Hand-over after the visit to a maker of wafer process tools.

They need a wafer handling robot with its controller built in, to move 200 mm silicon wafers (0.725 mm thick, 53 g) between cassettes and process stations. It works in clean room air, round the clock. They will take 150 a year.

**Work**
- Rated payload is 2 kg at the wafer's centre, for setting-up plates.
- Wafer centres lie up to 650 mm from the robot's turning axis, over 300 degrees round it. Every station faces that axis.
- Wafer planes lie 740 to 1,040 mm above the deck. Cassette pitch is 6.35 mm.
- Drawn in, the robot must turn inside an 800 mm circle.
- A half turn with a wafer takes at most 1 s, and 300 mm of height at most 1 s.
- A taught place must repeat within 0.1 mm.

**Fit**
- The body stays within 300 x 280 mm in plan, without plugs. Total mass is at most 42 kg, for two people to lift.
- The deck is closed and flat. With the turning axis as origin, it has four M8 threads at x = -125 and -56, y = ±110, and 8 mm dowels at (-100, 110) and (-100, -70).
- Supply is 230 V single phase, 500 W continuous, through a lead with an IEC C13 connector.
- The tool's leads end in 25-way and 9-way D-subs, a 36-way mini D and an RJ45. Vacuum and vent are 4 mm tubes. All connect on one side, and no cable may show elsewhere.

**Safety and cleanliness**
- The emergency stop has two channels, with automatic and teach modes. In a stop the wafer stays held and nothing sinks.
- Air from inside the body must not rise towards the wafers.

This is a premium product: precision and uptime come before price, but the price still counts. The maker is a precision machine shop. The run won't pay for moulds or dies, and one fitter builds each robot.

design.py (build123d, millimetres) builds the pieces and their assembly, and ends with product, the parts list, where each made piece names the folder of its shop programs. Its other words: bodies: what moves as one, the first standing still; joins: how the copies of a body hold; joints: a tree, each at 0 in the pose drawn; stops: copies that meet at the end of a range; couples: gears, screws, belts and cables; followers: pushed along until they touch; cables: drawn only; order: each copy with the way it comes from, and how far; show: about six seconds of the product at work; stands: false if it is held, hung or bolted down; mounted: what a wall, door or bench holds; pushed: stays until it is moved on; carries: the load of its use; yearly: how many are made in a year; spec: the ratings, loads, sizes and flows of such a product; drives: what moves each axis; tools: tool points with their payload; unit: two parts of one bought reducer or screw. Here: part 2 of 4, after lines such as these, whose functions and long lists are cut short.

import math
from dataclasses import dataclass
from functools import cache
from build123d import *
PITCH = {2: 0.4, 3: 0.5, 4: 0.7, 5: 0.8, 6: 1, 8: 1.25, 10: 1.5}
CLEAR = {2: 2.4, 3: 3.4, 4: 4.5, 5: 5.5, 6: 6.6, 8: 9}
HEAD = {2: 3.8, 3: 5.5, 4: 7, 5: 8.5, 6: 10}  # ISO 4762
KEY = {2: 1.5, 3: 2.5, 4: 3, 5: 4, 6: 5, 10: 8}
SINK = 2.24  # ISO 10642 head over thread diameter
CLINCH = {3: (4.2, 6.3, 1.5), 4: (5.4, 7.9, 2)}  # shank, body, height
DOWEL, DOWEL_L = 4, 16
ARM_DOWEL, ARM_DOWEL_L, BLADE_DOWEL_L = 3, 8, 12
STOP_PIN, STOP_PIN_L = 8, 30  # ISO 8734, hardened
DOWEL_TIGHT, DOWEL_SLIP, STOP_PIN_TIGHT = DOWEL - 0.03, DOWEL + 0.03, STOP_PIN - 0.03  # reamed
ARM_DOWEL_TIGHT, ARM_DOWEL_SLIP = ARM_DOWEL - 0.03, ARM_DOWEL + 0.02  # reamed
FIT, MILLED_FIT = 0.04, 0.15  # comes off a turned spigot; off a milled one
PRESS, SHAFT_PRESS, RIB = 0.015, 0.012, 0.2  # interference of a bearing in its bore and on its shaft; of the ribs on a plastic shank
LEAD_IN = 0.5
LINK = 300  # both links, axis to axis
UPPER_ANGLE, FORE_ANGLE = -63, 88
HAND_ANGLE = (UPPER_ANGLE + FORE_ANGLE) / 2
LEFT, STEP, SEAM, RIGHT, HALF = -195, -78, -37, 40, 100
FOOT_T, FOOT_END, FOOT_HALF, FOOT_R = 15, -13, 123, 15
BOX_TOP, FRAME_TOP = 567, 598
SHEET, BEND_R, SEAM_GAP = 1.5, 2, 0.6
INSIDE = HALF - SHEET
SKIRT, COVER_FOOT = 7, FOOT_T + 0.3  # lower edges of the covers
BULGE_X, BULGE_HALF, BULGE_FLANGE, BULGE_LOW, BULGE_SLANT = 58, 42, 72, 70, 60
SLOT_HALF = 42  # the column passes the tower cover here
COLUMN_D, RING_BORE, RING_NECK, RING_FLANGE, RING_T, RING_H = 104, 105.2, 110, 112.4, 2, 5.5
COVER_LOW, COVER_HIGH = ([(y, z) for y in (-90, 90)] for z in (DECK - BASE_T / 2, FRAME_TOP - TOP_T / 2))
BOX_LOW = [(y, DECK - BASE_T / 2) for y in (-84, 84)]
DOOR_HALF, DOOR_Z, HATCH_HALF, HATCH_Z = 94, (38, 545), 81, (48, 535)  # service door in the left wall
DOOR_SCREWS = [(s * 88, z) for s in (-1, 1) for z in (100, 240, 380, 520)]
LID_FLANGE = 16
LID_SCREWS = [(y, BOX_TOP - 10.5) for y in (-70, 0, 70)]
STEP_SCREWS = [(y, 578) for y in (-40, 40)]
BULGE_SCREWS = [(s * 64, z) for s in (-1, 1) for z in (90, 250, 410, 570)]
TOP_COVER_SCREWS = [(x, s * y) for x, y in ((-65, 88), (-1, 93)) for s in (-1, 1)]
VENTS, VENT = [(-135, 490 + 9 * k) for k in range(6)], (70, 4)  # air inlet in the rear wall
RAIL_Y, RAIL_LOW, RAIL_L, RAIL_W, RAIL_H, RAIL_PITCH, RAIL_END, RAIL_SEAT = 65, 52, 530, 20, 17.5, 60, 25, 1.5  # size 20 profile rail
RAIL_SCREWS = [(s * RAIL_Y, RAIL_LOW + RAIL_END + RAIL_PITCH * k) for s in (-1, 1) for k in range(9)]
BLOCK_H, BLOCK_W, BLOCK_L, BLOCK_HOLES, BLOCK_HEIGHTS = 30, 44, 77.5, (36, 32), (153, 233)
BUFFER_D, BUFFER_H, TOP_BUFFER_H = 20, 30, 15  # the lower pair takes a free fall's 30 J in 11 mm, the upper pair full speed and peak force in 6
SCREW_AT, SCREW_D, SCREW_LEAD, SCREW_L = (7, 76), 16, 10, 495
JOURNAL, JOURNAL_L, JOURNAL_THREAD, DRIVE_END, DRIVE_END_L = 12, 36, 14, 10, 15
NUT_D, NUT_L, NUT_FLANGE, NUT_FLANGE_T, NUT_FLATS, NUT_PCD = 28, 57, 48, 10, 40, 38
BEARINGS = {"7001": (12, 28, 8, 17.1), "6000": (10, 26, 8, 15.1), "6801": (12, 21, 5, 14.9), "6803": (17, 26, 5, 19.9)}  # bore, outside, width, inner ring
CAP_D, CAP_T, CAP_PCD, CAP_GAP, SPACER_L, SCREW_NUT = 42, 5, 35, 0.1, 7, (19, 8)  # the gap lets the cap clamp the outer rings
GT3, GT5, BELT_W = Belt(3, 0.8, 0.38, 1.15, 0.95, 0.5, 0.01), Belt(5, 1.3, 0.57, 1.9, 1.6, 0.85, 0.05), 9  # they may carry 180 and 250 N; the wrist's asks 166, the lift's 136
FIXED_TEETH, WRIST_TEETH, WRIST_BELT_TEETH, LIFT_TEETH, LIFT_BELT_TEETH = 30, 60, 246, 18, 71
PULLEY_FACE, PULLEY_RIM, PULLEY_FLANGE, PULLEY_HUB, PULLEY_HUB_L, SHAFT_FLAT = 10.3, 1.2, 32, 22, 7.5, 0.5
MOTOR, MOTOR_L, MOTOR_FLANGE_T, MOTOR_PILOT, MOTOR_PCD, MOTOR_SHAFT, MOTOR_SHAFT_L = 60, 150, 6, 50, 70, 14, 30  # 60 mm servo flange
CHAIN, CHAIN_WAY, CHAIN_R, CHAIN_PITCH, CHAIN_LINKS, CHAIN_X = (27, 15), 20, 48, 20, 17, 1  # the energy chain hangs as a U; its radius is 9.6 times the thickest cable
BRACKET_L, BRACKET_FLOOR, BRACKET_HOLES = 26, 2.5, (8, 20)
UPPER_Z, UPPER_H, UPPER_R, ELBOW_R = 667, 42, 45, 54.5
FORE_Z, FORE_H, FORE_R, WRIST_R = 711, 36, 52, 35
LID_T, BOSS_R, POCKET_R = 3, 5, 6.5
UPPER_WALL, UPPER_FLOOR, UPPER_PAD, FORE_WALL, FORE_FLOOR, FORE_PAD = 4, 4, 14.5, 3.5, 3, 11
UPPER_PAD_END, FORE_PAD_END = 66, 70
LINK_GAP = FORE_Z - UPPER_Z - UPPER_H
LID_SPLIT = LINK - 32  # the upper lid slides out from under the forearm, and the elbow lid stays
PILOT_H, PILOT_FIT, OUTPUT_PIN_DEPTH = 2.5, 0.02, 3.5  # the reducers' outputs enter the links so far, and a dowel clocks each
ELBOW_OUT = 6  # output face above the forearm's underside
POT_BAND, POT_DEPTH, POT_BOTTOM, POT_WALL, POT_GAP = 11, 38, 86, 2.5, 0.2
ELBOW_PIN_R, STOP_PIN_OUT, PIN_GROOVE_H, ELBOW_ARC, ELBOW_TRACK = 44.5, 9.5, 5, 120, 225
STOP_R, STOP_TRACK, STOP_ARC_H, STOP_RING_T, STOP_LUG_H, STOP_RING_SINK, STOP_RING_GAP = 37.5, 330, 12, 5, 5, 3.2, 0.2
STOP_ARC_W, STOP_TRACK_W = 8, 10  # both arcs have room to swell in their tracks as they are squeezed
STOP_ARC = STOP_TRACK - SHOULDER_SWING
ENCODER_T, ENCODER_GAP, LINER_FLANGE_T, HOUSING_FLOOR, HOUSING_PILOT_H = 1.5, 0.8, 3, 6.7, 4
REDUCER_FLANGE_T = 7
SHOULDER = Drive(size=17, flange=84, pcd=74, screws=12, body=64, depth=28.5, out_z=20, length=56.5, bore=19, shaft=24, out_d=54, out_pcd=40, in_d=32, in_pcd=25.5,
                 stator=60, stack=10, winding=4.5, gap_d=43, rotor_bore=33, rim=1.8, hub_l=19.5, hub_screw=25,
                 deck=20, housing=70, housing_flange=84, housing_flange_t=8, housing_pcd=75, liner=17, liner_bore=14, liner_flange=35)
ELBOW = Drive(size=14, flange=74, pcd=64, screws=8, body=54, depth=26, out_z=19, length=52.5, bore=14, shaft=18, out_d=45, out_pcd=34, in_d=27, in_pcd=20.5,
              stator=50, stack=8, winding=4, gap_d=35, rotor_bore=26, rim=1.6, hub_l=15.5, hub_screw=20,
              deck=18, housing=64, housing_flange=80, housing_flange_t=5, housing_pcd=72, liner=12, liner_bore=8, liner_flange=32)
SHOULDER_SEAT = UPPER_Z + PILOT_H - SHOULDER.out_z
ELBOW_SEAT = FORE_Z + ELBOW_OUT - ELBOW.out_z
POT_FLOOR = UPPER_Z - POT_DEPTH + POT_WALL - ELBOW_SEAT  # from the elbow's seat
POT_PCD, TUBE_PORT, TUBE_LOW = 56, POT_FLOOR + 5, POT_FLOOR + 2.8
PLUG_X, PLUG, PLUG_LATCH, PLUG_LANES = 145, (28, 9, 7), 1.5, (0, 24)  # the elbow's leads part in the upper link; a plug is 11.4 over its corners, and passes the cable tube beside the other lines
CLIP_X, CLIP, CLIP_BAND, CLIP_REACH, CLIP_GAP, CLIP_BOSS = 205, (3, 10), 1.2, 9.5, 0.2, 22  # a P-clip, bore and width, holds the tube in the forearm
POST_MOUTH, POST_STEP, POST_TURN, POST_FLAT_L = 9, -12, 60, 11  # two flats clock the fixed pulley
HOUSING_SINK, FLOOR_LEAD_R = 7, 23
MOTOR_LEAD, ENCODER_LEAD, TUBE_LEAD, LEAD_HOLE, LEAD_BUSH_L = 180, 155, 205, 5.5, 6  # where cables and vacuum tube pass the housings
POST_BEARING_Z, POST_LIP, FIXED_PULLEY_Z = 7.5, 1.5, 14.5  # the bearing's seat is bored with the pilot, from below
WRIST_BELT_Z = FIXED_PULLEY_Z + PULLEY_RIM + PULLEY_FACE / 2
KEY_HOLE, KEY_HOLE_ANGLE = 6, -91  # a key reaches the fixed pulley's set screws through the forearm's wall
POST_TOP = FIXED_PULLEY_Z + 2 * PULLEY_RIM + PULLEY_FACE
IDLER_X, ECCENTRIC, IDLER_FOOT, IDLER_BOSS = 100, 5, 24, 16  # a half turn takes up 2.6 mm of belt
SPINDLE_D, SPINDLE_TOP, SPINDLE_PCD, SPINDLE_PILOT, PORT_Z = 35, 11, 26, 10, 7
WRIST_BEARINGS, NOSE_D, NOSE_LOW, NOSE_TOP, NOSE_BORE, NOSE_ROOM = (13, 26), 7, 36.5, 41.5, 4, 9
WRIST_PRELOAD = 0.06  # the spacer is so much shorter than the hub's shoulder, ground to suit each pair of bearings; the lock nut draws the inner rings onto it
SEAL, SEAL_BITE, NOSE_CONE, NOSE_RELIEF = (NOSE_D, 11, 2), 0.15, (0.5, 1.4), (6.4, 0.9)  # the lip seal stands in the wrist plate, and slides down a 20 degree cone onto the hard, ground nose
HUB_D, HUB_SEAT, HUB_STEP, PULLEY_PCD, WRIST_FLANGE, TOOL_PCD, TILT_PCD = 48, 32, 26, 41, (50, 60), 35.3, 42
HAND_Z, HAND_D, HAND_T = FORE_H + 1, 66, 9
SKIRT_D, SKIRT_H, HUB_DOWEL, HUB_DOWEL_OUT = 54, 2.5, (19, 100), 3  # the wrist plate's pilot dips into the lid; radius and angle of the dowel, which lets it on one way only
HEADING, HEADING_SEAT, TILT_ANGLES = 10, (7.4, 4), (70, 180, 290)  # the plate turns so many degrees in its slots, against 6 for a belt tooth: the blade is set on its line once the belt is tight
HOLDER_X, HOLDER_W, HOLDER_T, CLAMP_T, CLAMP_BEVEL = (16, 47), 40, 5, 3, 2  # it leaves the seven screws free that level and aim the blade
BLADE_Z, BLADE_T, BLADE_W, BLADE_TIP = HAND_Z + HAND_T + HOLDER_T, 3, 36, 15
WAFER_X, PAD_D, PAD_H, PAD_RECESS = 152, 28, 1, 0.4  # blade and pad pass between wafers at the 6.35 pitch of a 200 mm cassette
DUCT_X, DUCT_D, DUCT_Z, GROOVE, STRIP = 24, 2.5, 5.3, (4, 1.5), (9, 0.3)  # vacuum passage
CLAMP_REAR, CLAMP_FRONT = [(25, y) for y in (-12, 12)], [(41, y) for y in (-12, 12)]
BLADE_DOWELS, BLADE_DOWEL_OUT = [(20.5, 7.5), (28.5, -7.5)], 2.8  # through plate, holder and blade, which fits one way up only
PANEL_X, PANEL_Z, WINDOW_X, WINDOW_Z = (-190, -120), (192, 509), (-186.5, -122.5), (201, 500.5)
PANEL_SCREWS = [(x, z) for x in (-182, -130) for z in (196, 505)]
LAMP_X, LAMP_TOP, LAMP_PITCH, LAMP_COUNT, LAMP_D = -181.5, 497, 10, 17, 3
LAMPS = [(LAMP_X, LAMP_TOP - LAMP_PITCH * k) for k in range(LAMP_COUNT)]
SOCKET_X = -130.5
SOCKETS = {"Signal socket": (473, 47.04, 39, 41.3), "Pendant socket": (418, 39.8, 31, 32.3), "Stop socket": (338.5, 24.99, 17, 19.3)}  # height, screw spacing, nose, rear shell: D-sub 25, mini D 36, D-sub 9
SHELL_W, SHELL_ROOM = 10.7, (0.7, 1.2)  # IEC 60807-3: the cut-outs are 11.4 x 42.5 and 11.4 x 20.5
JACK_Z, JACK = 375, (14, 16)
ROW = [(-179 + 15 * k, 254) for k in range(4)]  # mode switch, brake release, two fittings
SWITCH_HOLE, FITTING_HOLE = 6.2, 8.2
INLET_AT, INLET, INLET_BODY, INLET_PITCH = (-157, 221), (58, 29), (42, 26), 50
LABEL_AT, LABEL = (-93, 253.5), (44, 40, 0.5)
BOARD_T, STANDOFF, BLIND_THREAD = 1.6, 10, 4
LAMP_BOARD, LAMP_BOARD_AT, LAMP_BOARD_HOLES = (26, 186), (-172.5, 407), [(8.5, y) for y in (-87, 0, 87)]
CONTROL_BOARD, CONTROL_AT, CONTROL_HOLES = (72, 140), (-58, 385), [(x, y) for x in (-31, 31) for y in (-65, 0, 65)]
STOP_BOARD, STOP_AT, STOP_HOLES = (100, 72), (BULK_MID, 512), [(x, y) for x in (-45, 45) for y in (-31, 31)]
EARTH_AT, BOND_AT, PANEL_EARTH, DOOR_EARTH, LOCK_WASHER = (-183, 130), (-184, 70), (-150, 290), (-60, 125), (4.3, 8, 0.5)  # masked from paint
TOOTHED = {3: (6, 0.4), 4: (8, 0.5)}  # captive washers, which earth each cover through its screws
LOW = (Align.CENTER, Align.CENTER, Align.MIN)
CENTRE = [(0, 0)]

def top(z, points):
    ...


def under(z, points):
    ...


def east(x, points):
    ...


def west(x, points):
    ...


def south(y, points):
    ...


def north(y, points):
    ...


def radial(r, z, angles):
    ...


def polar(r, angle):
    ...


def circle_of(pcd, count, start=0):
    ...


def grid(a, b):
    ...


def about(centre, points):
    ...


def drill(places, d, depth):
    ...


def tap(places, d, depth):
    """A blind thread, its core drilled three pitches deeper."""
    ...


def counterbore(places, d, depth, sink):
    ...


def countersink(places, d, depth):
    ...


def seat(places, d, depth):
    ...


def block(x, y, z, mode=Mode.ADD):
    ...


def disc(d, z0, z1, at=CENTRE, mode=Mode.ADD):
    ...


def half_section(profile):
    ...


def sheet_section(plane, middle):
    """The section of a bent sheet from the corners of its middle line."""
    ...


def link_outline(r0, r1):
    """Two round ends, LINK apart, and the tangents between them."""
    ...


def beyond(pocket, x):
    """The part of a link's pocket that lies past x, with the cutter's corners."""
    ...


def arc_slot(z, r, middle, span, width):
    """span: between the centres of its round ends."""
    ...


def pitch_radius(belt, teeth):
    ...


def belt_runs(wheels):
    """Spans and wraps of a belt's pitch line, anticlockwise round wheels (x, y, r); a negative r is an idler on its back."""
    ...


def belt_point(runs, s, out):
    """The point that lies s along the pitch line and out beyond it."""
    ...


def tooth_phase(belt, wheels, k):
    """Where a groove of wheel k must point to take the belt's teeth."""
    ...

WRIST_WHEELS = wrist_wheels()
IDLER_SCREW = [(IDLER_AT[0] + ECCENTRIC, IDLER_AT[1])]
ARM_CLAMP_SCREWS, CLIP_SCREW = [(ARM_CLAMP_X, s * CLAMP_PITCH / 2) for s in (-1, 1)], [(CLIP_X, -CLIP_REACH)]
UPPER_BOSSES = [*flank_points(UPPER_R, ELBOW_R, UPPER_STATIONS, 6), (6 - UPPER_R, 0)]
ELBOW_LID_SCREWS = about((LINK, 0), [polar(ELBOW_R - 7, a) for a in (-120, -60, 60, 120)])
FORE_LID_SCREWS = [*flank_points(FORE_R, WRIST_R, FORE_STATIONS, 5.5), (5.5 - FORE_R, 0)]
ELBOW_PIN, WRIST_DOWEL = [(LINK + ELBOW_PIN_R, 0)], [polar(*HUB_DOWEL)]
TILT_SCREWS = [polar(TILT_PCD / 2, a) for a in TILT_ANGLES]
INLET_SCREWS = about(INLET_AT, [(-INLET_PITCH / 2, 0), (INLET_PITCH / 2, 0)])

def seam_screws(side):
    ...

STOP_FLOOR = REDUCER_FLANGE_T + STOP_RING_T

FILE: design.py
def make_stop_buffer():
    with BuildPart() as buffer:
        extrude(arc_slot(0, STOP_R, 180, STOP_ARC, STOP_ARC_W), amount=STOP_ARC_H, dir=(0, 0, 1))
    return buffer.part


def make_elbow_buffer():
    """Lies on the first link's lids."""
    with BuildPart() as buffer:
        extrude(arc_slot(0, ELBOW_PIN_R, 0, ELBOW_ARC, STOP_ARC_W), amount=STOP_ARC_H, dir=(0, 0, 1))
    return buffer.part


def housing_profile(d):
    """The elbow's housing is centred by its reducer, and has a skirt for the pot to bear on; the shoulder's is centred by its flange."""
    room, cup, below = d.stator / 2 - d.rim + 0.9, d.in_pcd / 2 + 4, -d.deck - d.housing_flange_t
    flange, mouth = (d.housing_flange - FIT) / 2, d.body / 2 + 0.2 * (d is SHOULDER)
    low = [(d.housing / 2 - 8, d.under), (d.housing / 2 - 8, POT_FLOOR), (d.housing / 2, POT_FLOOR, LEAD_IN)] if d is ELBOW else [(d.housing / 2, d.under, LEAD_IN)]
    return [(d.liner / 2, d.under, LEAD_IN), *low, (d.housing / 2, below), (flange, below, 0.3), (flange, -d.deck, LEAD_IN),
            (mouth, -d.deck, LEAD_IN), (mouth, -d.depth - 1), (d.stator / 2 + 0.025, -d.depth - 1, LEAD_IN), (d.stator / 2 + 0.025, d.stack_low), (room, d.stack_low),
            (room, d.floor), (cup, d.floor), (cup, d.floor - 1.2), (d.liner / 2, d.floor - 1.2)]


def lead_holes(d):
    """Where the motor's and the encoder's lead, and at the elbow the vacuum tube, pass the housing."""
    motor = radial(d.housing / 2, d.in_z + 2, [MOTOR_LEAD])
    if d is SHOULDER:
        return motor + under(d.under, [polar(FLOOR_LEAD_R, MOTOR_LEAD)])
    return motor + radial(d.housing / 2, d.floor + 3.5, [ENCODER_LEAD]) + radial(d.housing / 2, TUBE_PORT, [TUBE_LEAD])


def make_motor_housing(d):
    with BuildPart() as housing:
        revolve(half_section(housing_profile(d)), Axis.Z)
        drill(top(-d.deck, circle_of(d.housing_pcd, 4, 45)), CLEAR[3] if d is ELBOW else 4, d.housing_flange_t)
        drill(under(d.under, circle_of(d.liner_pcd, 4, 45)), 3, HOUSING_FLOOR)
        drill(top(d.floor, circle_of(d.reader_pcd, 3)), 2, HOUSING_FLOOR)
        drill(lead_holes(d), LEAD_HOLE, (d.housing - d.stator) / 2 + 2)
        if d is ELBOW:
            tap(under(POT_FLOOR, circle_of(POT_PCD, 4, 45)), 3, 7)
    return housing.part


def make_shoulder_housing():
    return make_motor_housing(SHOULDER)


def make_elbow_housing():
    return make_motor_housing(ELBOW)


def hub_profile(d):
    shaft, collar = (d.rotor_bore - FIT) / 2, d.in_d / 2 + 2.5
    return [(d.bore / 2, d.hub_low), (shaft, d.hub_low, LEAD_IN), (shaft, d.rotor_top), (collar, d.rotor_top), (collar, d.in_z + 3), (d.in_d / 2, d.in_z + 3, 0.3), (d.in_d / 2, d.in_z), (d.bore / 2, d.in_z)]


def make_rotor_hub(d):
    with BuildPart() as hub:
        revolve(half_section(hub_profile(d)), Axis.Z)
        drill(top(d.in_z, circle_of(d.in_pcd, 6)), 3.2, d.hub_l)
    return hub.part


def make_shoulder_hub():
    return make_rotor_hub(SHOULDER)


def make_elbow_hub():
    return make_rotor_hub(ELBOW)


def liner_profile(d):
    """The elbow's is wider inside below the reducer's seat, where the vacuum tube bends into it."""
    end, low = d.out_z + (POST_TOP - ELBOW_OUT if d is ELBOW else 4), d.under - LINER_FLANGE_T
    mouth = [(d.liner_bore / 2, POST_STEP + 0.3), (POST_MOUTH / 2, POST_STEP), (POST_MOUTH / 2, low, 1)] if d is ELBOW else [(d.liner_bore / 2, low, 1)]
    return [*mouth, (d.liner_flange / 2, low, 0.3), (d.liner_flange / 2, d.under), (d.liner / 2 - 0.01, d.under), (d.liner / 2 - 0.01, end, LEAD_IN), (d.liner_bore / 2, end, LEAD_IN)]


def make_liner(d, turn=0):
    """Stands still in the reducer's spinning bore."""
    with BuildPart() as liner:
        revolve(half_section(liner_profile(d)), Axis.Z)
        countersink(under(d.under - LINER_FLANGE_T, circle_of(d.liner_pcd, 4, 45 - turn)), 3, LINER_FLANGE_T)
    return liner.part


def make_cable_tube():
    return make_liner(SHOULDER)


def make_elbow_post():
    """Also carries the wrist's fixed pulley."""
    end = ELBOW.out_z + POST_TOP - ELBOW_OUT
    with BuildPart() as post:
        add(make_liner(ELBOW, POST_TURN))
        two_flats(ELBOW.liner, end - POST_FLAT_L, end)
    return post.part


# ================================================================ links
def make_upper_link():
    height, level, elbow = UPPER_H - LID_T, ELBOW_SEAT - UPPER_Z, [(LINK, 0)]
    with BuildPart() as link:
        extrude(link_outline(UPPER_R, ELBOW_R), amount=height)
        with BuildSketch(mode=Mode.PRIVATE) as pocket:
            add(link_outline(UPPER_R - UPPER_WALL, ELBOW_R - UPPER_WALL))
            with Locations((LINK - ELBOW.flange / 2 - UPPER_WALL, 0)):
                Rectangle(3 * ELBOW_R, 3 * ELBOW_R, align=(Align.MIN, Align.CENTER), mode=Mode.SUBTRACT)
            with Locations(*UPPER_BOSSES):
                Circle(BOSS_R, mode=Mode.SUBTRACT)
            offset(amount=-POCKET_R)
            offset(amount=POCKET_R)
        extrude(Pos(0, 0, UPPER_PAD) * pocket.sketch, amount=height, mode=Mode.SUBTRACT)
        extrude(Pos(0, 0, UPPER_FLOOR) * beyond(pocket.sketch, UPPER_PAD_END), amount=height, mode=Mode.SUBTRACT)
        seat(under(0, CENTRE), SHOULDER.out_d, PILOT_H)
        drill(top(UPPER_PAD, CENTRE), SHOULDER.shaft + 2, UPPER_PAD)
        drill(top(UPPER_PAD, circle_of(SHOULDER.out_pcd, SHOULDER.screws)), CLEAR[3], UPPER_PAD)
        drill(top(UPPER_PAD, SHOULDER.dowel), ARM_DOWEL_TIGHT, UPPER_PAD)
        extrude(arc_slot(0, STOP_R, 180, STOP_TRACK, STOP_TRACK_W), amount=SHOULDER_SEAT + STOP_FLOOR + STOP_ARC_H + 0.5 - UPPER_Z, dir=(0, 0, 1), mode=Mode.SUBTRACT)
        drill(top(height, elbow), ELBOW.flange + 2, height - level)
        seat(top(level, elbow), ELBOW.body, level)
        drill(under(0, elbow), 2 * (ELBOW_R - UPPER_WALL), level - ELBOW.deck)  # opens into the pocket for the cables
        tap(top(level, about(*elbow, circle_of(ELBOW.pcd, ELBOW.screws, 22.5))), 3, 7)
        tap(under(level - ELBOW.deck, about(*elbow, circle_of(ELBOW.housing_pcd, 4, 45))), 3, 7)
        tap(top(height, UPPER_BOSSES + ELBOW_LID_SCREWS), 3, 7)
        tap(top(UPPER_PAD, ARM_CLAMP_SCREWS), 3, 9)
        drill(top(height, ELBOW_PIN), STOP_PIN_TIGHT, height)
    return link.part


def make_upper_lid():
    with BuildPart() as lid:
        extrude(link_outline(UPPER_R, ELBOW_R), amount=LID_T)
        block((LID_SPLIT - SEAM_GAP / 2, 2 * LINK), (-LINK, LINK), (0, LID_T), Mode.SUBTRACT)
        drill(top(LID_T, [(LINK, 0)]), ELBOW.flange - 2, LID_T)
        countersink(top(LID_T, UPPER_BOSSES), 3, LID_T)
    return lid.part


def make_elbow_lid():
    with BuildPart() as lid:
        extrude(link_outline(UPPER_R, ELBOW_R), amount=LID_T)
        block((-LINK, LID_SPLIT + SEAM_GAP / 2), (-LINK, LINK), (0, LID_T), Mode.SUBTRACT)
        drill(top(LID_T, [(LINK, 0)]), ELBOW.flange - 2, LID_T)
        drill(top(LID_T, ELBOW_PIN), CLEAR[STOP_PIN], LID_T)
        countersink(top(LID_T, ELBOW_LID_SCREWS), 3, LID_T)
    return lid.part


POT_PROFILE = [(0, 0), (POT_BOTTOM / 2, 0, 1), (ELBOW_R, POT_DEPTH - POT_BAND), (ELBOW_R, POT_DEPTH - POT_GAP, 0.3), (ELBOW_R - POT_WALL, POT_DEPTH - POT_GAP),
               (ELBOW_R - POT_WALL, POT_DEPTH - POT_BAND), (POT_BOTTOM / 2 - 1, POT_WALL + 1), (ELBOW.housing / 2 + 0.1, POT_WALL + 1), (ELBOW.housing / 2 + 0.1, POT_WALL), (0, POT_WALL)]


def make_elbow_pot():
    with BuildPart() as pot:
        revolve(half_section(POT_PROFILE), Axis.Z)
        countersink(under(0, circle_of(POT_PCD, 4, 45)), 3, POT_WALL)
    return pot.part


def make_fore_link():
    height, wrist, (_, outside, width, _) = FORE_H - LID_T, [(LINK, 0)], BEARINGS["6801"]
    roof, track = POST_BEARING_Z + width + POST_LIP, STOP_TRACK_W
    with BuildPart() as link:
        extrude(link_outline(FORE_R, WRIST_R), amount=height)
        with BuildSketch(mode=Mode.PRIVATE) as pocket:
            add(link_outline(FORE_R - FORE_WALL, WRIST_R - FORE_WALL))
            with Locations(*FORE_LID_SCREWS):
                Circle(BOSS_R - 0.5, mode=Mode.SUBTRACT)
            offset(amount=-POCKET_R)
            offset(amount=POCKET_R)
        extrude(Pos(0, 0, roof) * pocket.sketch, amount=height, mode=Mode.SUBTRACT)
        extrude(Pos(0, 0, FORE_FLOOR) * beyond(pocket.sketch, FORE_PAD_END), amount=height, mode=Mode.SUBTRACT)
        disc(IDLER_BOSS, FORE_FLOOR, FORE_PAD, IDLER_SCREW)
        disc(CLIP_BOSS, FORE_FLOOR, FORE_PAD, CLIP_SCREW)
        drill(under(0, CENTRE), ELBOW.body + 2, ELBOW_OUT - PILOT_H)
        seat(under(ELBOW_OUT - PILOT_H, CENTRE), ELBOW.out_d, PILOT_H)
        seat(under(ELBOW_OUT, CENTRE), outside - PRESS, POST_BEARING_Z + width - ELBOW_OUT)
        drill(under(0, CENTRE), outside - 2, FIXED_PULLEY_Z)
        counterbore(top(roof, circle_of(ELBOW.out_pcd, ELBOW.screws)), 3, roof, roof - FORE_PAD)
        drill(top(roof, ELBOW.dowel), ARM_DOWEL_TIGHT, roof)
        with BuildSketch():  # the pin runs free all round, under the ends of the buffer's track
            Circle(ELBOW_PIN_R + track / 2)
            Circle(ELBOW_PIN_R - track / 2, mode=Mode.SUBTRACT)
        extrude(amount=PIN_GROOVE_H, mode=Mode.SUBTRACT)
        extrude(arc_slot(PIN_GROOVE_H, ELBOW_PIN_R, 0, ELBOW_TRACK, track), amount=STOP_ARC_H + 0.5 - LINK_GAP - PIN_GROOVE_H, dir=(0, 0, 1), mode=Mode.SUBTRACT)
        drill(radial(FORE_R, WRIST_BELT_Z, [KEY_HOLE_ANGLE]), KEY_HOLE, 2 * FORE_WALL)
        tap(top(FORE_PAD, IDLER_SCREW), 3, 7)
        tap(top(FORE_PAD, CLIP_SCREW), 4, 7)
        drill(top(FORE_FLOOR, wrist), SPINDLE_PILOT + 0.02, FORE_FLOOR)
        countersink(under(0, about(*wrist, circle_of(SPINDLE_PCD, 4, 45))), 3, FORE_FLOOR)
        tap(top(height, FORE_LID_SCREWS), 3, 7)
    return link.part


def make_fore_lid():
    with BuildPart() as lid:
        extrude(link_outline(FORE_R, WRIST_R), amount=LID_T)
        drill(top(LID_T, [(LINK, 0)]), SKIRT_D + 1.2, LID_T)
        countersink(top(LID_T, FORE_LID_SCREWS), 3, LID_T)
    return lid.part


# ================================================================ wrist and hand
WRIST_BORE, WRIST_OUTSIDE, WRIST_WIDTH, WRIST_INNER = BEARINGS["6803"]  # the idler has the same pair
IDLER_LOW, IDLER_TOP, IDLER_SEAT = WRIST_BELT_Z - WRIST_WIDTH, WRIST_BELT_Z + WRIST_WIDTH, WRIST_BORE + SHAFT_PRESS
ECCENTRIC_PROFILE = [(0, FORE_PAD), (IDLER_FOOT / 2, FORE_PAD, 0.3), (IDLER_FOOT / 2, IDLER_LOW - 1), (WRIST_INNER / 2 - 0.2, IDLER_LOW - 1), (WRIST_INNER / 2 - 0.2, IDLER_LOW),
                     (IDLER_SEAT / 2, IDLER_LOW), (IDLER_SEAT / 2, IDLER_TOP, LEAD_IN), (0, IDLER_TOP)]
WRIST_SEAT = WRIST_OUTSIDE - PRESS
SPINDLE_THREAD = (1, 6.5)
SPINDLE_PROFILE = [(0, 0.2), (SPINDLE_PILOT / 2 - 0.01, 0.2, LEAD_IN), (SPINDLE_PILOT / 2 - 0.01, FORE_FLOOR), (SPINDLE_D / 2, FORE_FLOOR, 0.3), (SPINDLE_D / 2, SPINDLE_TOP, 0.3), (WRIST_INNER / 2 - 0.2, SPINDLE_TOP),
                   (WRIST_INNER / 2 - 0.2, WRIST_BEARINGS[0]), (WRIST_BORE / 2, WRIST_BEARINGS[0]), (WRIST_BORE / 2, NOSE_LOW, 0.7), (NOSE_D / 2, NOSE_LOW),
                   (NOSE_D / 2, NOSE_TOP - NOSE_CONE[1]), (NOSE_D / 2 - NOSE_CONE[0], NOSE_TOP), (NOSE_BORE / 2, NOSE_TOP), (NOSE_BORE / 2, PORT_Z - 1.5), (0, PORT_Z - 1.5)]
WRIST_HUB_PROFILE = [(WRIST_SEAT / 2, WRIST_BEARINGS[0], LEAD_IN), ((HUB_SEAT - FIT) / 2, WRIST_BEARINGS[0], LEAD_IN), ((HUB_SEAT - FIT) / 2, HUB_STEP), ((HUB_D - FIT) / 2, HUB_STEP, 0.3), ((HUB_D - FIT) / 2, HAND_Z + 1, LEAD_IN),
                     (WRIST_SEAT / 2, HAND_Z + 1, LEAD_IN), (WRIST_SEAT / 2, WRIST_BEARINGS[1]), (WRIST_SEAT / 2 - 1.5, WRIST_BEARINGS[1]),
                     (WRIST_SEAT / 2 - 1.5, WRIST_BEARINGS[0] + WRIST_WIDTH), (WRIST_SEAT / 2, WRIST_BEARINGS[0] + WRIST_WIDTH)]
WRIST_PLATE_PROFILE = [(0, HAND_T - 1.5), (NOSE_ROOM / 2, HAND_T - 1.5), (NOSE_ROOM / 2, 1 + SEAL[2]), (SEAL[1] / 2, 1 + SEAL[2]), (SEAL[1] / 2, 1, 0.3), (HUB_D / 2, 1),
                       (HUB_D / 2, -SKIRT_H, LEAD_IN), (SKIRT_D / 2, -SKIRT_H, 0.3), (SKIRT_D / 2, 0), (HAND_D / 2, 0, LEAD_IN), (HAND_D / 2, HAND_T, 1.5), (0, HAND_T)]
WRIST_INNER_RINGS = (WRIST_BEARINGS[0], WRIST_BEARINGS[1] - WRIST_PRELOAD)
WRIST_SPACER_L = WRIST_INNER_RINGS[1] - WRIST_INNER_RINGS[0] - WRIST_WIDTH
WRIST_SPACER_PROFILE = [(WRIST_BORE / 2 + 0.05, 0), (WRIST_INNER / 2 - 0.2, 0), (WRIST_INNER / 2 - 0.2, WRIST_SPACER_L), (WRIST_BORE / 2 + 0.05, WRIST_SPACER_L)]
PAD_PROFILE = [(DUCT_D / 2, 0), (PAD_D / 2, 0), (PAD_D / 2, PAD_H, 0.3), (PAD_D / 2 - 3, PAD_H), (PAD_D / 2 - 3, PAD_H - PAD_RECESS), (DUCT_D / 2, PAD_H - PAD_RECESS)]
FACE_SEAL, FACE_SEAT = (3, 1.5), (6.5, 1.15)


def make_eccentric_pin():
    """A pin key in its blind hole turns it about its screw."""
    with BuildPart() as pin:
        revolve(half_section(ECCENTRIC_PROFILE), Axis.Z)
        drill(top(IDLER_TOP, [(ECCENTRIC, 0)]), 3.2, IDLER_TOP - FORE_PAD)
        drill(top(IDLER_TOP, [(-ECCENTRIC, 0)]), 2.5, 5)
    return pin.part


def make_wrist_spindle():
    """Vacuum enters its foot from the side and leaves through its nose."""
    with BuildPart() as spindle:
        revolve(half_section(SPINDLE_PROFILE), Axis.Z)
        with BuildSketch(Plane.XY.offset(NOSE_LOW)):  # the grinding wheel runs out here
            Circle(NOSE_D)
            Circle(NOSE_RELIEF[0] / 2, mode=Mode.SUBTRACT)
        extrude(amount=NOSE_RELIEF[1], mode=Mode.SUBTRACT)
        drill(under(FORE_FLOOR, circle_of(SPINDLE_PCD, 4, 45)), 3, SPINDLE_TOP - FORE_FLOOR)
        drill(radial(SPINDLE_D / 2, PORT_Z, [180]), DUCT_D, SPINDLE_D / 2)
        drill(radial(SPINDLE_D / 2, PORT_Z, [180]), 3, 5)
    return spindle.part


def make_wrist_spacer():
    with BuildPart() as spacer:
        revolve(half_section(WRIST_SPACER_PROFILE), Axis.Z)
    return spacer.part


def make_wrist_hub():
    with BuildPart() as hub:
        revolve(half_section(WRIST_HUB_PROFILE), Axis.Z)
        tap(under(HUB_STEP, circle_of(PULLEY_PCD, 4)), 3, 7)
        tap(top(HAND_Z + 1, circle_of(TOOL_PCD, 4, 45)), 3, 7)  # tool face: 4 x M3 on 35.3, a 48 pilot and a dowel
        drill(top(HAND_Z + 1, WRIST_DOWEL), ARM_DOWEL_TIGHT, ARM_DOWEL_L - HUB_DOWEL_OUT + 1.5)
    return hub.part


def make_wrist_plate():
    with BuildPart() as plate:
        revolve(half_section(WRIST_PLATE_PROFILE), Axis.Z)
        for angle in range(45, 360, 90):
            for width, depth in ((CLEAR[3], HAND_T), HEADING_SEAT):
                extrude(arc_slot(HAND_T, TOOL_PCD / 2, angle, HEADING, width), amount=depth, dir=(0, 0, -1), mode=Mode.SUBTRACT)
        extrude(arc_slot(HAND_T, *HUB_DOWEL, HEADING, CLEAR[3]), amount=HAND_T, dir=(0, 0, -1), mode=Mode.SUBTRACT)
        drill(top(HAND_T, TILT_SCREWS), 3, HAND_T)
        drill(top(HAND_T, CLAMP_REAR), 3, HAND_T)
        drill(top(HAND_T, BLADE_DOWELS), ARM_DOWEL_SLIP, HAND_T)
        drill(top(HAND_T, [(DUCT_X, 0)]), DUCT_D, HAND_T - DUCT_Z)
        drill(radial(HAND_D / 2, DUCT_Z, [0]), 4 - PITCH[4], HAND_D / 2 - 2)
        drill(radial(HAND_D / 2, DUCT_Z, [0]), 4, 6)
    return plate.part


def holder_outline():
    with BuildSketch() as outline:
        with Locations((sum(HOLDER_X) / 2, 0)):
            RectangleRounded(HOLDER_X[1] - HOLDER_X[0], HOLDER_W, 4)
    return outline.sketch


def make_blade_holder():
    with BuildPart() as holder:
        extrude(holder_outline(), amount=HOLDER_T)
        drill(top(HOLDER_T, CLAMP_REAR), CLEAR[3], HOLDER_T)
        drill(top(HOLDER_T, CLAMP_FRONT), 3, HOLDER_T)
        drill(top(HOLDER_T, BLADE_DOWELS), ARM_DOWEL_TIGHT, HOLDER_T)
        drill(top(HOLDER_T, [(DUCT_X, 0)]), DUCT_D, HOLDER_T)
        drill(top(HOLDER_T, [(DUCT_X, 0)]) + under(0, [(DUCT_X, 0)]), *FACE_SEAT)
    return holder.part


def make_blade_clamp():
    with BuildPart() as clamp:
        extrude(holder_outline(), amount=CLAMP_T)
        chamfer(clamp.edges().group_by(Axis.Z)[-1], CLAMP_BEVEL)
        countersink(top(CLAMP_T, CLAMP_REAR + CLAMP_FRONT), 3, CLAMP_T)
    return clamp.part


def duct_outline(z, width):
    with BuildSketch(Plane.XY.offset(z)) as outline:
        with Locations(((DUCT_X + WAFER_X) / 2, 0)):
            SlotCenterToCenter(WAFER_X - DUCT_X, width)
    return outline.sketch


def make_blade():
    with BuildPart() as blade:
        with BuildSketch() as plan:
            Polygon((HOLDER_X[0] + 1, -BLADE_W / 2), (HOLDER_X[1], -BLADE_W / 2), (WAFER_X, -BLADE_TIP), (WAFER_X, BLADE_TIP), (HOLDER_X[1], BLADE_W / 2), (HOLDER_X[0] + 1, BLADE_W / 2), align=None)
            fillet(plan.vertices().group_by(Axis.X)[0], 3)
            with Locations((WAFER_X, 0)):
                Circle(BLADE_TIP)
        extrude(amount=BLADE_T)
        extrude(duct_outline(BLADE_T, STRIP[0] + 0.4), amount=-STRIP[1], mode=Mode.SUBTRACT)
        extrude(duct_outline(BLADE_T, GROOVE[0]), amount=-GROOVE[1], mode=Mode.SUBTRACT)
        drill(top(BLADE_T, [(DUCT_X, 0)]), DUCT_D, BLADE_T)
        drill(top(BLADE_T, CLAMP_REAR + CLAMP_FRONT), CLEAR[3], BLADE_T)
        drill(top(BLADE_T, BLADE_DOWELS), ARM_DOWEL_SLIP, BLADE_T)
    return blade.part


def make_blade_strip():
    with BuildPart() as strip:
        extrude(duct_outline(0, STRIP[0]), amount=STRIP[1])
        drill(top(STRIP[1], [(WAFER_X, 0)]), DUCT_D, STRIP[1])
    return strip.part


def make_vacuum_pad():
    with BuildPart() as pad:
        revolve(half_section(PAD_PROFILE), Axis.Z)
    return pad.part


# ================================================================ covers; they share the body's axes, with z from the floor
MID = HALF - SHEET / 2
ACROSS = (-2 * HALF, 2 * HALF)

def make_box_cover():
    edge, wall = SEAM - SEAM_GAP / 2, LEFT + SHEET / 2
    with BuildPart() as cover:
        extrude(sheet_section(Plane.XY.offset(COVER_FOOT), [(edge, -MID), (wall, -MID), (wall, MID), (edge, MID)]), amount=FRAME_TOP - COVER_FOOT, dir=(0, 0, 1))
        block((LEFT - 1, STEP), ACROSS, (BOX_TOP, FRAME_TOP), Mode.SUBTRACT)
        block(WINDOW_X, (-HALF, -INSIDE), WINDOW_Z, Mode.SUBTRACT)
        with BuildSketch(Plane.XZ.offset(-HALF)), Locations(*VENTS):
            SlotOverall(*VENT)
        extrude(amount=SHEET, mode=Mode.SUBTRACT)
        with BuildSketch(Plane.YZ.offset(LEFT)), Locations((0, sum(HATCH_Z) / 2)):
            RectangleRounded(2 * HATCH_HALF, HATCH_Z[1] - HATCH_Z[0], POCKET_R)
        extrude(amount=SHEET, mode=Mode.SUBTRACT)
        drill(south(-HALF, PANEL_SCREWS) + west(LEFT, DOOR_SCREWS), CLINCH[3][0], SHEET)
        drill(south(-HALF, seam_screws(-1)) + north(HALF, seam_screws(-1)) + west(LEFT, BOX_LOW + LID_SCREWS), CLEAR[3], SHEET)
    return cover.part


def make_service_door():
    """Behind it the panel's leads are plugged in, and boards, drives, battery, filter and belt jack are reached"""
    with BuildPart() as door:
        with BuildSketch(Plane.YZ.offset(LEFT)), Locations((0, sum(DOOR_Z) / 2)):
            RectangleRounded(2 * DOOR_HALF, DOOR_Z[1] - DOOR_Z[0], 3)
        extrude(amount=-SHEET)
        drill(east(LEFT, DOOR_SCREWS), CLEAR[3], SHEET)
        drill(east(LEFT, [DOOR_EARTH]), 4, SHEET)
    return door.part


def make_box_lid():
    wall, roof, riser = LEFT + 1.5 * SHEET, BOX_TOP - SHEET / 2, STEP + SHEET / 2
    with BuildPart() as lid:
        extrude(sheet_section(Plane.XZ, [(wall, BOX_TOP - LID_FLANGE), (wall, roof), (riser, roof), (riser, FRAME_TOP)]), amount=INSIDE - 0.2, both=True)
        for s in (-1, 1):  # clear of the cover's bends
            block((LEFT, LEFT + 7), (s * (INSIDE - 2.5), s * HALF), (0, FRAME_TOP), Mode.SUBTRACT)
        drill(west(LEFT + SHEET, LID_SCREWS), CLINCH[3][0], SHEET)
        drill(west(STEP, STEP_SCREWS), CLEAR[3], SHEET)
    return lid.part


def make_tower_cover():
    edge, wall = SEAM + SEAM_GAP / 2, RIGHT - SHEET / 2
    with BuildPart() as cover:
        extrude(sheet_section(Plane.XY.offset(SKIRT), [(edge, -MID), (wall, -MID), (wall, MID), (edge, MID)]), amount=FRAME_TOP - SKIRT, dir=(0, 0, 1))
        block((SEAM - 1, FOOT_END + 0.5), ACROSS, (0, COVER_FOOT), Mode.SUBTRACT)
        block((0, RIGHT + 1), (-SLOT_HALF, SLOT_HALF), (BULGE_LOW + 10, FRAME_TOP), Mode.SUBTRACT)
        drill(east(RIGHT, BULGE_SCREWS), CLINCH[4][0], SHEET)
        drill(south(-HALF, seam_screws(1)) + north(HALF, seam_screws(1)) + east(RIGHT, COVER_LOW + COVER_HIGH), CLEAR[3], SHEET)
    return cover.part


BULGE_ROOT = BULGE_HALF + (BULGE_X - RIGHT - SHEET) / math.tan(math.radians(BULGE_SLANT))


def make_raised_panel():
    """Makes room for the column, which stands out beyond the tower's wall; a tab closes its lower end."""
    crown, flange, tab = BULGE_X - SHEET / 2, RIGHT + SHEET / 2, BULGE_HALF - 5
    side = [(flange, BULGE_FLANGE), (flange, BULGE_ROOT), (crown, BULGE_HALF)]
    with BuildPart() as panel:
        extrude(sheet_section(Plane.XY.offset(BULGE_LOW), [(x, -y) for x, y in side] + side[::-1]), amount=FRAME_TOP - BULGE_LOW, dir=(0, 0, 1))
        block((RIGHT, BULGE_X + 1), (-tab - 2, tab + 2), (0, BULGE_LOW + 5), Mode.SUBTRACT)
        extrude(sheet_section(Plane.XZ, [(RIGHT + 0.5, BULGE_LOW + SHEET / 2), (crown, BULGE_LOW + SHEET / 2), (crown, BULGE_LOW + 5)]), amount=tab, both=True)
        drill(east(RIGHT + SHEET, BULGE_SCREWS), CLEAR[4], SHEET)
    return panel.part


def make_top_cover():
    with BuildPart() as cover:
        with BuildSketch() as plan:
            side = [(STEP, HALF), (RIGHT, HALF), (RIGHT, BULGE_ROOT + 2), (BULGE_X, BULGE_HALF)]
            Polygon(*[(x, -y) for x, y in side], *side[::-1], align=None)
            fillet(plan.vertices().filter_by(lambda v: v.X > 0), BEND_R + SHEET)
            Circle(RING_NECK / 2 + 0.25, mode=Mode.SUBTRACT)
        extrude(amount=SHEET)
        drill(top(SHEET, TOP_COVER_SCREWS), CLEAR[4], SHEET)
    return cover.part


PANEL_AT = (sum(PANEL_X) / 2, sum(PANEL_Z) / 2)
LAMP_STANDOFFS = about(LAMP_BOARD_AT, LAMP_BOARD_HOLES)


def make_connector_panel():
    def here(points):
        return about((-PANEL_AT[0], -PANEL_AT[1]), points)

    with BuildPart() as panel:
        with BuildSketch():
            RectangleRounded(PANEL_X[1] - PANEL_X[0], PANEL_Z[1] - PANEL_Z[0], 2)
            for z, pitch, _, shell in SOCKETS.values():
                with Locations(*here([(SOCKET_X, z)])):
                    RectangleRounded(SHELL_W + SHELL_ROOM[0], shell + SHELL_ROOM[1], 1, mode=Mode.SUBTRACT)
                    SlotCenterToCenter(pitch, CLEAR[3], rotation=90, mode=Mode.SUBTRACT)
            with Locations(*here([(SOCKET_X, JACK_Z)])):
                Rectangle(JACK[0] + 0.4, JACK[1] + 0.4, mode=Mode.SUBTRACT)
            with Locations(*here([INLET_AT])):
                RectangleRounded(INLET_BODY[0] + 0.4, INLET_BODY[1] + 0.4, 2, mode=Mode.SUBTRACT)
        extrude(amount=SHEET)
        for points, d in ((PANEL_SCREWS + INLET_SCREWS, CLEAR[3]), (LAMPS, LAMP_D), (ROW[:2], SWITCH_HOLE), (ROW[2:], FITTING_HOLE), (LAMP_STANDOFFS, CLINCH[3][0]), ([PANEL_EARTH], 4)):
            drill(top(SHEET, here(points)), d, SHEET)
    return panel.part


def make_rating_plate():
    with BuildPart() as plate:
        with BuildSketch():
            RectangleRounded(*LABEL[:2], 1)
        extrude(amount=LABEL[2])
    return plate.part


def make_board(size, holes):
    with BuildPart() as board:
        Box(*size, BOARD_T, align=LOW)
        drill(top(BOARD_T, holes), 3.2, BOARD_T)
    return board.part


def make_lamp_board():
    return make_board(LAMP_BOARD, LAMP_BOARD_HOLES)


def make_control_board():
    return make_board(CONTROL_BOARD, CONTROL_HOLES)


def make_stop_board():
    return make_board(STOP_BOARD, STOP_HOLES)


# ================================================================ bought pieces
CAP, BUTTON, FLUSH, GRUB, EARTHING = "ISO4762", "ISO7380", "ISO10642", "ISO4026", "button screw with captive toothed washer"


def hexagon(flats, z0, z1, at=CENTRE, mode=Mode.ADD):
    with BuildSketch(Plane.XY.offset(z0)) as section, Locations(*at):
        RegularPolygon(flats / 2, 6, major_radius=False)
    extrude(section.sketch, amount=z1 - z0, mode=mode)


@cache
def make_screw(kind, d, length):
    if kind == EARTHING:
        with BuildPart() as screw:
            disc(TOOTHED[d][0], 0, TOOTHED[d][1])
            add(Pos(0, 0, TOOTHED[d][1]) * make_screw(BUTTON, d, length))
        return screw.part
    tip = [(0, -length), (d / 2, -length, 0.1 * d)]
    head, crown, key = {
        CAP: ([(d / 2, 0), (HEAD.get(d, 0) / 2, 0), (HEAD.get(d, 0) / 2, d, 0.09 * d), (0, d)], d, KEY[d]),
        BUTTON: ([(d / 2, 0), (0.95 * d, 0), (0.95 * d, 0.1 * d), (0.75 * d, 0.37 * d), (0.45 * d, 0.55 * d), (0, 0.55 * d)], 0.55 * d, 0.65 * d),
        FLUSH: ([(d / 2, -(SINK - 1) * d / 2), (SINK * d / 2, 0), (0, 0)], 0, 0.65 * d),
        GRUB: ([(d / 2, 0), (0, 0)], 0, d / 2)}[kind]
    with BuildPart() as screw:
        revolve(half_section(tip + head), Axis.Z)
        hexagon(key, crown - 0.42 * d, crown, mode=Mode.SUBTRACT)
    return screw.part


def make_ring(bore, outside, height, edge=0.1):
    with BuildPart() as ring:
        revolve(half_section([(bore / 2, 0, edge), (outside / 2, 0, edge), (outside / 2, height, edge), (bore / 2, height, edge)]), Axis.Z)
    return ring.part


def make_nut(d, flats, height):
    with BuildPart() as nut:
        hexagon(flats, 0, height)
        disc(d, 0, height, mode=Mode.SUBTRACT)
    return nut.part


def make_dowel(d=DOWEL, length=DOWEL_L):
    with BuildPart() as dowel:
        revolve(half_section([(0, 0), (d / 2, 0, 0.4), (d / 2, length, 0.4), (0, length)]), Axis.Z)
    return dowel.part


def make_clinch_nut(d):
    shank, body, height = CLINCH[d]
    with BuildPart() as nut:
        disc(shank, -0.9, 0)
        disc(body, 0, height)
        disc(d, -1, height, mode=Mode.SUBTRACT)
    return nut.part


def make_hex_standoff():
    with BuildPart() as standoff:
        hexagon(5.5, 0, STANDOFF)
        disc(3, -6, 0)
        drill(top(STANDOFF, CENTRE), 3, 6)
    return standoff.part


def make_blind_standoff():
    with BuildPart() as standoff:
        disc(CLINCH[3][0], 0, STANDOFF)  # its hexagon head, 4.8 x 0.9, sinks flush into the sheet and holds it both ways
        drill(top(STANDOFF, CENTRE), 3, BLIND_THREAD)
    return standoff.part


def make_clinch_stud():
    with BuildPart() as stud:
        disc(4, 0, 10)
    return stud.part


def ribbed(d, length, ribs):
    """A plastic shank for a hole of diameter d; ribs: how deep each lies."""
    disc(d - RIB / 2, -length, 0)
    for z in ribs:
        disc(d + RIB, -z - 0.4, -z + 0.4)


def make_lead_bush():
    with BuildPart() as bush:
        ribbed(LEAD_HOLE, LEAD_BUSH_L, (1, 2.5, 4))
        disc(LEAD_HOLE + 1.5, 0, 0.8)
        disc(4.5, -LEAD_BUSH_L, 0.8, mode=Mode.SUBTRACT)
    return bush.part


def make_o_ring(bore, cord):
    with BuildPart() as ring:
        Torus((bore + cord) / 2, cord / 2)
    return ring.part


def make_lip_seal():
    """The lip looks down, so that the room's air presses it on."""
    a, b, high = SEAL[0] / 2, SEAL[1] / 2, SEAL[2]
    with BuildPart() as seal:
        revolve(half_section([(b + 0.05, 0), (b + 0.05, high, 0.2), (a + 0.5, high), (a - SEAL_BITE, 0.6), (a + 0.4, 0.3), (a + 0.9, 1.3), (b - 0.6, 1.3), (b - 0.6, 0)]), Axis.Z)
    return seal.part


def make_inner_ring(size):
    bore, _, width, inner = BEARINGS[size]
    return make_ring(bore, inner, width, 0.3)


def make_outer_ring(size):
    """With the balls and shields."""
    _, outside, width, inner = BEARINGS[size]
    a, b, c = inner / 2 + 0.3, outside / 2 - (outside - inner) / 5, outside / 2
    with BuildPart() as ring:
        revolve(half_section([(a, 0.3), (b, 0.3), (b, 0), (c, 0, 0.3), (c, width, 0.3), (b, width), (b, width - 0.3), (a, width - 0.3)]), Axis.Z)
    return ring.part


def make_circlip():
    with BuildPart() as clip:
        disc(13, 0, 1)
        block((3, 8), (-3.4, 3.4), (0, 1))
        disc(9.6, 0, 1, mode=Mode.SUBTRACT)
        block((0, 8), (-0.7, 0.7), (0, 1), Mode.SUBTRACT)
        disc(1.5, 0, 1, [(6.6, -2), (6.6, 2)], Mode.SUBTRACT)
    return clip.part


def make_lock_nut():
    with BuildPart() as nut:
        disc(WRIST_INNER - 0.3, 0, 0.5)
        disc(24, 0.5, 4.5)
        disc(WRIST_BORE, 0, 4.5, mode=Mode.SUBTRACT)
        drill(top(4.5, circle_of(20.8, 4)), 2, 2.5)
    return nut.part


def make_screw_nut():
    """A set screw presses a brass pad on the thread."""
    with BuildPart() as nut:
        with BuildSketch() as plan:
            Rectangle(SCREW_NUT[0], SCREW_NUT[0])
            chamfer(plan.vertices(), 2)
        extrude(amount=SCREW_NUT[1])
        disc(JOURNAL, 0, SCREW_NUT[1], mode=Mode.SUBTRACT)
        drill(radial(SCREW_NUT[0] * 0.6, SCREW_NUT[1] / 2, [45]), 2, 1.5)
    return nut.part


def make_buffer(height):
    with BuildPart() as buffer:
        disc(BUFFER_D, 0, height)
        disc(6, -10, 0)
    return buffer.part


def make_chain_bracket():
    """The links end at z = 0."""
    with BuildPart() as bracket:
        Box(*CHAIN, BRACKET_L, align=LOW)
        floor = CHAIN[1] / 2 - BRACKET_FLOOR
        block((-CHAIN_WAY / 2, CHAIN_WAY / 2), (-CHAIN[1], floor), (0, BRACKET_L), Mode.SUBTRACT)
        countersink(south(floor, [(0, z) for z in BRACKET_HOLES]), 3, BRACKET_FLOOR)
    return bracket.part


def rail_section(play):
    w, waist, h = RAIL_W / 2 + play, 7.3 + play, RAIL_H
    side = [(0, w), (0.45 * h, w), (0.58 * h, waist), (0.68 * h, waist), (0.8 * h, w), (0.95 * h + play, w), (h + play, w - 1)]
    with BuildSketch() as section:
        Polygon(*[(x, -y) for x, y in side], *side[::-1], align=None)
    return section.sketch


def make_rail():
    with BuildPart() as rail:
        extrude(rail_section(0), amount=RAIL_L)
        holes = east(RAIL_H, [(0, z - RAIL_LOW) for y, z in RAIL_SCREWS if y > 0])
        drill(holes, 6, RAIL_H)
        drill(holes, 9.5, 8.5)
    return rail.part


BLOCK_THREADS = east(BLOCK_H, grid(*reversed(BLOCK_HOLES)))


def make_rail_block():
    with BuildPart() as runner:
        block((4.6, BLOCK_H), (-BLOCK_W / 2, BLOCK_W / 2), (-25.25, 25.25))
        block((4.6, BLOCK_H - 1.3), (0.7 - BLOCK_W / 2, BLOCK_W / 2 - 0.7), (-BLOCK_L / 2, BLOCK_L / 2))  # end caps
        extrude(rail_section(0.15), amount=BLOCK_L, both=True, mode=Mode.SUBTRACT)
        drill(BLOCK_THREADS, 5, 6)
    return runner.part


def two_flats(d, z0, z1):
    """For a pulley's set screws."""
    block((d / 2 - SHAFT_FLAT, d), (-d, d), (z0, z1), Mode.SUBTRACT)
    block((-d, d), (d / 2 - SHAFT_FLAT, d), (z0, z1), Mode.SUBTRACT)


def make_ball_screw():
    tail, _, width, _ = BEARINGS["6000"]
    end, groove = -JOURNAL_L - DRIVE_END_L, SCREW_L + width
    with BuildPart() as screw:
        revolve(half_section([(0, end), (DRIVE_END / 2, end, 0.5), (DRIVE_END / 2, -JOURNAL_L), (JOURNAL / 2, -JOURNAL_L), (JOURNAL / 2, 0), (SCREW_D / 2, 0, 0.8), (SCREW_D / 2, SCREW_L, 0.8), (tail / 2, SCREW_L),
                              (tail / 2, groove), (4.8, groove), (4.8, groove + 1.1), (tail / 2, groove + 1.1), (tail / 2, groove + 3, 0.5), (0, groove + 3)]), Axis.Z)
        two_flats(DRIVE_END, end, -JOURNAL_L)
    return screw.part


def make_ball_nut():
    with BuildPart() as nut:
        Cylinder(NUT_FLANGE / 2, NUT_FLANGE_T, align=LOW)
        Box(NUT_FLANGE, NUT_FLATS, NUT_FLANGE_T, align=LOW, mode=Mode.INTERSECT)
        disc(NUT_D, NUT_FLANGE_T - NUT_L, 0)
        drill(top(NUT_FLANGE_T, circle_of(NUT_PCD, 4, 45) + circle_of(NUT_PCD, 2)), CLEAR[5], NUT_FLANGE_T)
        drill(top(NUT_FLANGE_T, CENTRE), SCREW_D + 0.4, NUT_L)
    return nut.part


def toothed(belt, teeth, phase):
    r, depth = pitch_radius(belt, teeth) - belt.land, belt.tooth + 0.1
    mouth, floor = (belt.root + belt.play + (belt.tip - belt.root) * z / belt.tooth for z in (-0.3, depth))
    with BuildSketch() as wheel:
        Circle(r)
        with PolarLocations(r, teeth, phase):
            Polygon((0.3, -mouth), (0.3, mouth), (-depth, floor), (-depth, -floor), align=None, mode=Mode.SUBTRACT)
    return wheel.sketch


PULLEY_L = 2 * PULLEY_RIM + PULLEY_FACE
HUB_GRUBS = radial(PULLEY_HUB / 2, PULLEY_L + PULLEY_HUB_L / 2, (0, 90))
FIXED_GRUBS = radial(pitch_radius(GT3, FIXED_TEETH) - GT3.land, PULLEY_L / 2, (0, 90))
FIXED_TURN = UPPER_ANGLE + POST_TURN - FORE_ANGLE  # of the post's flats, seen from the forearm


def make_lift_pulley(bore, flanges):
    """The motor's has no flanges, so that the belt slips on from below."""
    with BuildPart() as pulley:
        extrude(toothed(GT5, LIFT_TEETH, 0), amount=PULLEY_L)
        for z in (0, PULLEY_L - PULLEY_RIM) if flanges else ():
            disc(PULLEY_FLANGE, z, z + PULLEY_RIM)
        disc(PULLEY_HUB, PULLEY_L, PULLEY_L + PULLEY_HUB_L)
        drill(HUB_GRUBS, 4, PULLEY_HUB / 2)
        disc(bore, 0, PULLEY_L + PULLEY_HUB_L, mode=Mode.SUBTRACT)
    return pulley.part


def make_fixed_pulley():
    """Its boss stands on the post bearing's inner ring."""
    _, _, width, inner = BEARINGS["6801"]
    boss = POST_BEARING_Z + width - FIXED_PULLEY_Z
    with BuildPart() as pulley:
        extrude(toothed(GT3, FIXED_TEETH, tooth_phase(GT3, WRIST_WHEELS, 0) - FIXED_TURN), amount=PULLEY_L)
        for z in (0, PULLEY_L - PULLEY_RIM):
            disc(PULLEY_FLANGE, z, z + PULLEY_RIM)
        disc(inner - 0.4, boss, 0)
        drill(FIXED_GRUBS, 4, PULLEY_HUB / 2)
        disc(ELBOW.liner, boss, PULLEY_L, mode=Mode.SUBTRACT)
    return pulley.part


def make_wrist_pulley():
    """Its flange keeps the belt from walking down."""
    with BuildPart() as pulley:
        extrude(toothed(GT3, WRIST_TEETH, FORE_ANGLE - HAND_ANGLE + tooth_phase(GT3, WRIST_WHEELS, 1)), amount=PULLEY_FACE)
        disc(WRIST_FLANGE[1], -PULLEY_RIM, 0)
        disc(WRIST_FLANGE[0], -PULLEY_RIM, 0, mode=Mode.SUBTRACT)
        drill(top(PULLEY_FACE, CENTRE), HUB_SEAT, PULLEY_FACE)
        drill(top(PULLEY_FACE, circle_of(PULLEY_PCD, 4)), CLEAR[3], PULLEY_FACE)
    return pulley.part


def make_belt(form, wheels, teeth):
    runs, s = belt_runs(wheels), 0
    tooth = [(-form.root, 0), (-form.tip, form.tooth), (form.tip, form.tooth), (form.root, 0)]
    with BuildPart() as belt:
        with BuildSketch():
            with BuildLine():
                for *_, wrap, span in runs:
                    ThreePointArc(*[belt_point(runs, s + share * wrap, form.back) for share in (0, 0.5, 1)])
                    Line(belt_point(runs, s + wrap, form.back), belt_point(runs, s + wrap + span, form.back))
                    s += wrap + span
            make_face()
            Polygon(*[belt_point(runs, (k + 0.5) * form.pitch + u, -form.land - depth) for k in range(teeth) for u, depth in tooth], align=None, mode=Mode.SUBTRACT)
        extrude(amount=BELT_W / 2, both=True)
    return belt.part


def make_lift_motor():
    """Shaft down; brake and encoder lie at the top."""
    with BuildPart() as case:
        with BuildSketch():
            RectangleRounded(MOTOR, MOTOR, 4)
        extrude(amount=MOTOR_L - 25)
        with Locations(*top(MOTOR_FLANGE_T, grid(MOTOR - 7, MOTOR - 7))):
            Box(14, 14, MOTOR_L, align=LOW, mode=Mode.SUBTRACT)
        disc(MOTOR - 4, MOTOR_L - 25, MOTOR_L)
        disc(MOTOR_PILOT - FIT, -3, 0)
        block((-MOTOR / 2 - 12, -MOTOR / 2), (-12, 12), (87, 107))  # sockets
        drill(top(MOTOR_FLANGE_T, circle_of(MOTOR_PCD, 4, 45)), CLEAR[5], MOTOR_FLANGE_T)
        disc(MOTOR_SHAFT + 0.2, -3, 40, mode=Mode.SUBTRACT)
    return case.part


def make_lift_motor_shaft():
    with BuildPart() as shaft:
        disc(MOTOR_SHAFT, -MOTOR_SHAFT_L, 39.8)
        two_flats(MOTOR_SHAFT, -MOTOR_SHAFT_L, -5)
    return shaft.part


def make_reducer_housing(d):
    with BuildPart() as case:
        a, b, c, low, high = d.shaft / 2 + 0.45, d.out_d / 2 + 0.45, d.body / 2, -d.depth, d.out_z - PILOT_H - 0.5
        revolve(half_section([(a, low), (c, low, 0.8), (c, 0), (d.flange / 2, 0), (d.flange / 2, REDUCER_FLANGE_T), (c, REDUCER_FLANGE_T), (c, high, 0.8), (b, high), (b, 2), (a, 2)]), Axis.Z)
        drill(top(REDUCER_FLANGE_T, circle_of(d.pcd, d.screws)), 3.5, REDUCER_FLANGE_T)
    return case.part


def output_threads(d):
    return top(d.out_z, circle_of(d.out_pcd, d.screws))


def input_threads(d):
    return under(d.in_z, circle_of(d.in_pcd, 6))


def make_reducer_output(d):
    """On its crossed roller bearing."""
    spigot = (d.out_d - PILOT_FIT) / 2
    with BuildPart() as output:
        revolve(half_section([(d.shaft / 2 + 0.45, 2.3), (spigot, 2.3, 0.5), (spigot, d.out_z, 0.5), (d.shaft / 2 + 0.45, d.out_z)]), Axis.Z)
        drill(output_threads(d), 3, 4.5)
        drill(top(d.out_z, d.dowel), ARM_DOWEL_SLIP, OUTPUT_PIN_DEPTH + 1)
    return output.part


def make_reducer_input(d):
    with BuildPart() as shaft:
        revolve(half_section([(d.bore / 2, d.in_z), (d.in_d / 2, d.in_z, 0.3), (d.in_d / 2, -d.depth - 0.4), (d.shaft / 2, -d.depth - 0.4), (d.shaft / 2, d.out_z + 1, 0.5), (d.bore / 2, d.out_z + 1)]), Axis.Z)
        drill(input_threads(d), 3, 4.5)
    return shaft.part


def make_stator(d):
    with BuildPart() as stator:
        low, high, inner, outer = d.stack_low, d.stack_low + d.stack, d.gap_d / 2 + 1.3, d.stator / 2 - d.rim
        revolve(half_section([(d.gap_d / 2, low), (inner, low), (inner, low - d.winding, 1.2), (outer, low - d.winding, 1.2), (outer, low), (d.stator / 2, low, 0.2), (d.stator / 2, high),
                              (outer, high), (outer, high + d.winding, 1.2), (inner, high + d.winding, 1.2), (inner, high), (d.gap_d / 2, high)]), Axis.Z)
        for z in (low - d.winding, high + d.winding):  # between the 18 coils
            with Locations((0, 0, z)), PolarLocations((inner + outer) / 2, 18):
                Box(outer - inner + 2, 0.9, 1.5 * d.winding, mode=Mode.SUBTRACT)
    return stator.part


def make_rotor(d):
    with BuildPart() as rotor:
        low, r = d.stack_low - 2, d.gap_d / 2 - 0.6
        revolve(half_section([(d.rotor_bore / 2, low), (r, low), (r, d.rotor_top), (d.rotor_bore / 2, d.rotor_top, 0.3)]), Axis.Z)
        with Locations((0, 0, low)), PolarLocations(r, 20):  # between the magnets
            Box(4, 0.5, d.stack + 4, align=LOW, mode=Mode.SUBTRACT)
    return rotor.part


def make_encoder_disc(d):
    with BuildPart() as wheel:
        disc(d.gap_d - 1.2, d.hub_low - ENCODER_T, d.hub_low)
        drill(top(d.hub_low, CENTRE), d.bore, ENCODER_T)
        drill(top(d.hub_low, circle_of(d.in_pcd, 6)), 3.2, ENCODER_T)
    return wheel.part


def make_encoder_reader(d):
    with BuildPart() as reader:
        disc(d.stator - 3, d.floor, d.floor + ENCODER_T)
        drill(top(d.floor + ENCODER_T, CENTRE), d.in_pcd + 8, ENCODER_T)
        drill(top(d.floor + ENCODER_T, circle_of(d.reader_pcd, 3)), CLEAR[2], ENCODER_T)
    return reader.part


def make_inline_plug():
    with BuildPart() as plug:
        Box(*PLUG, align=(Align.MIN, Align.CENTER, Align.MIN))
        block((8, 20), (-2, 2), (PLUG[2], PLUG[2] + PLUG_LATCH))
    return plug.part
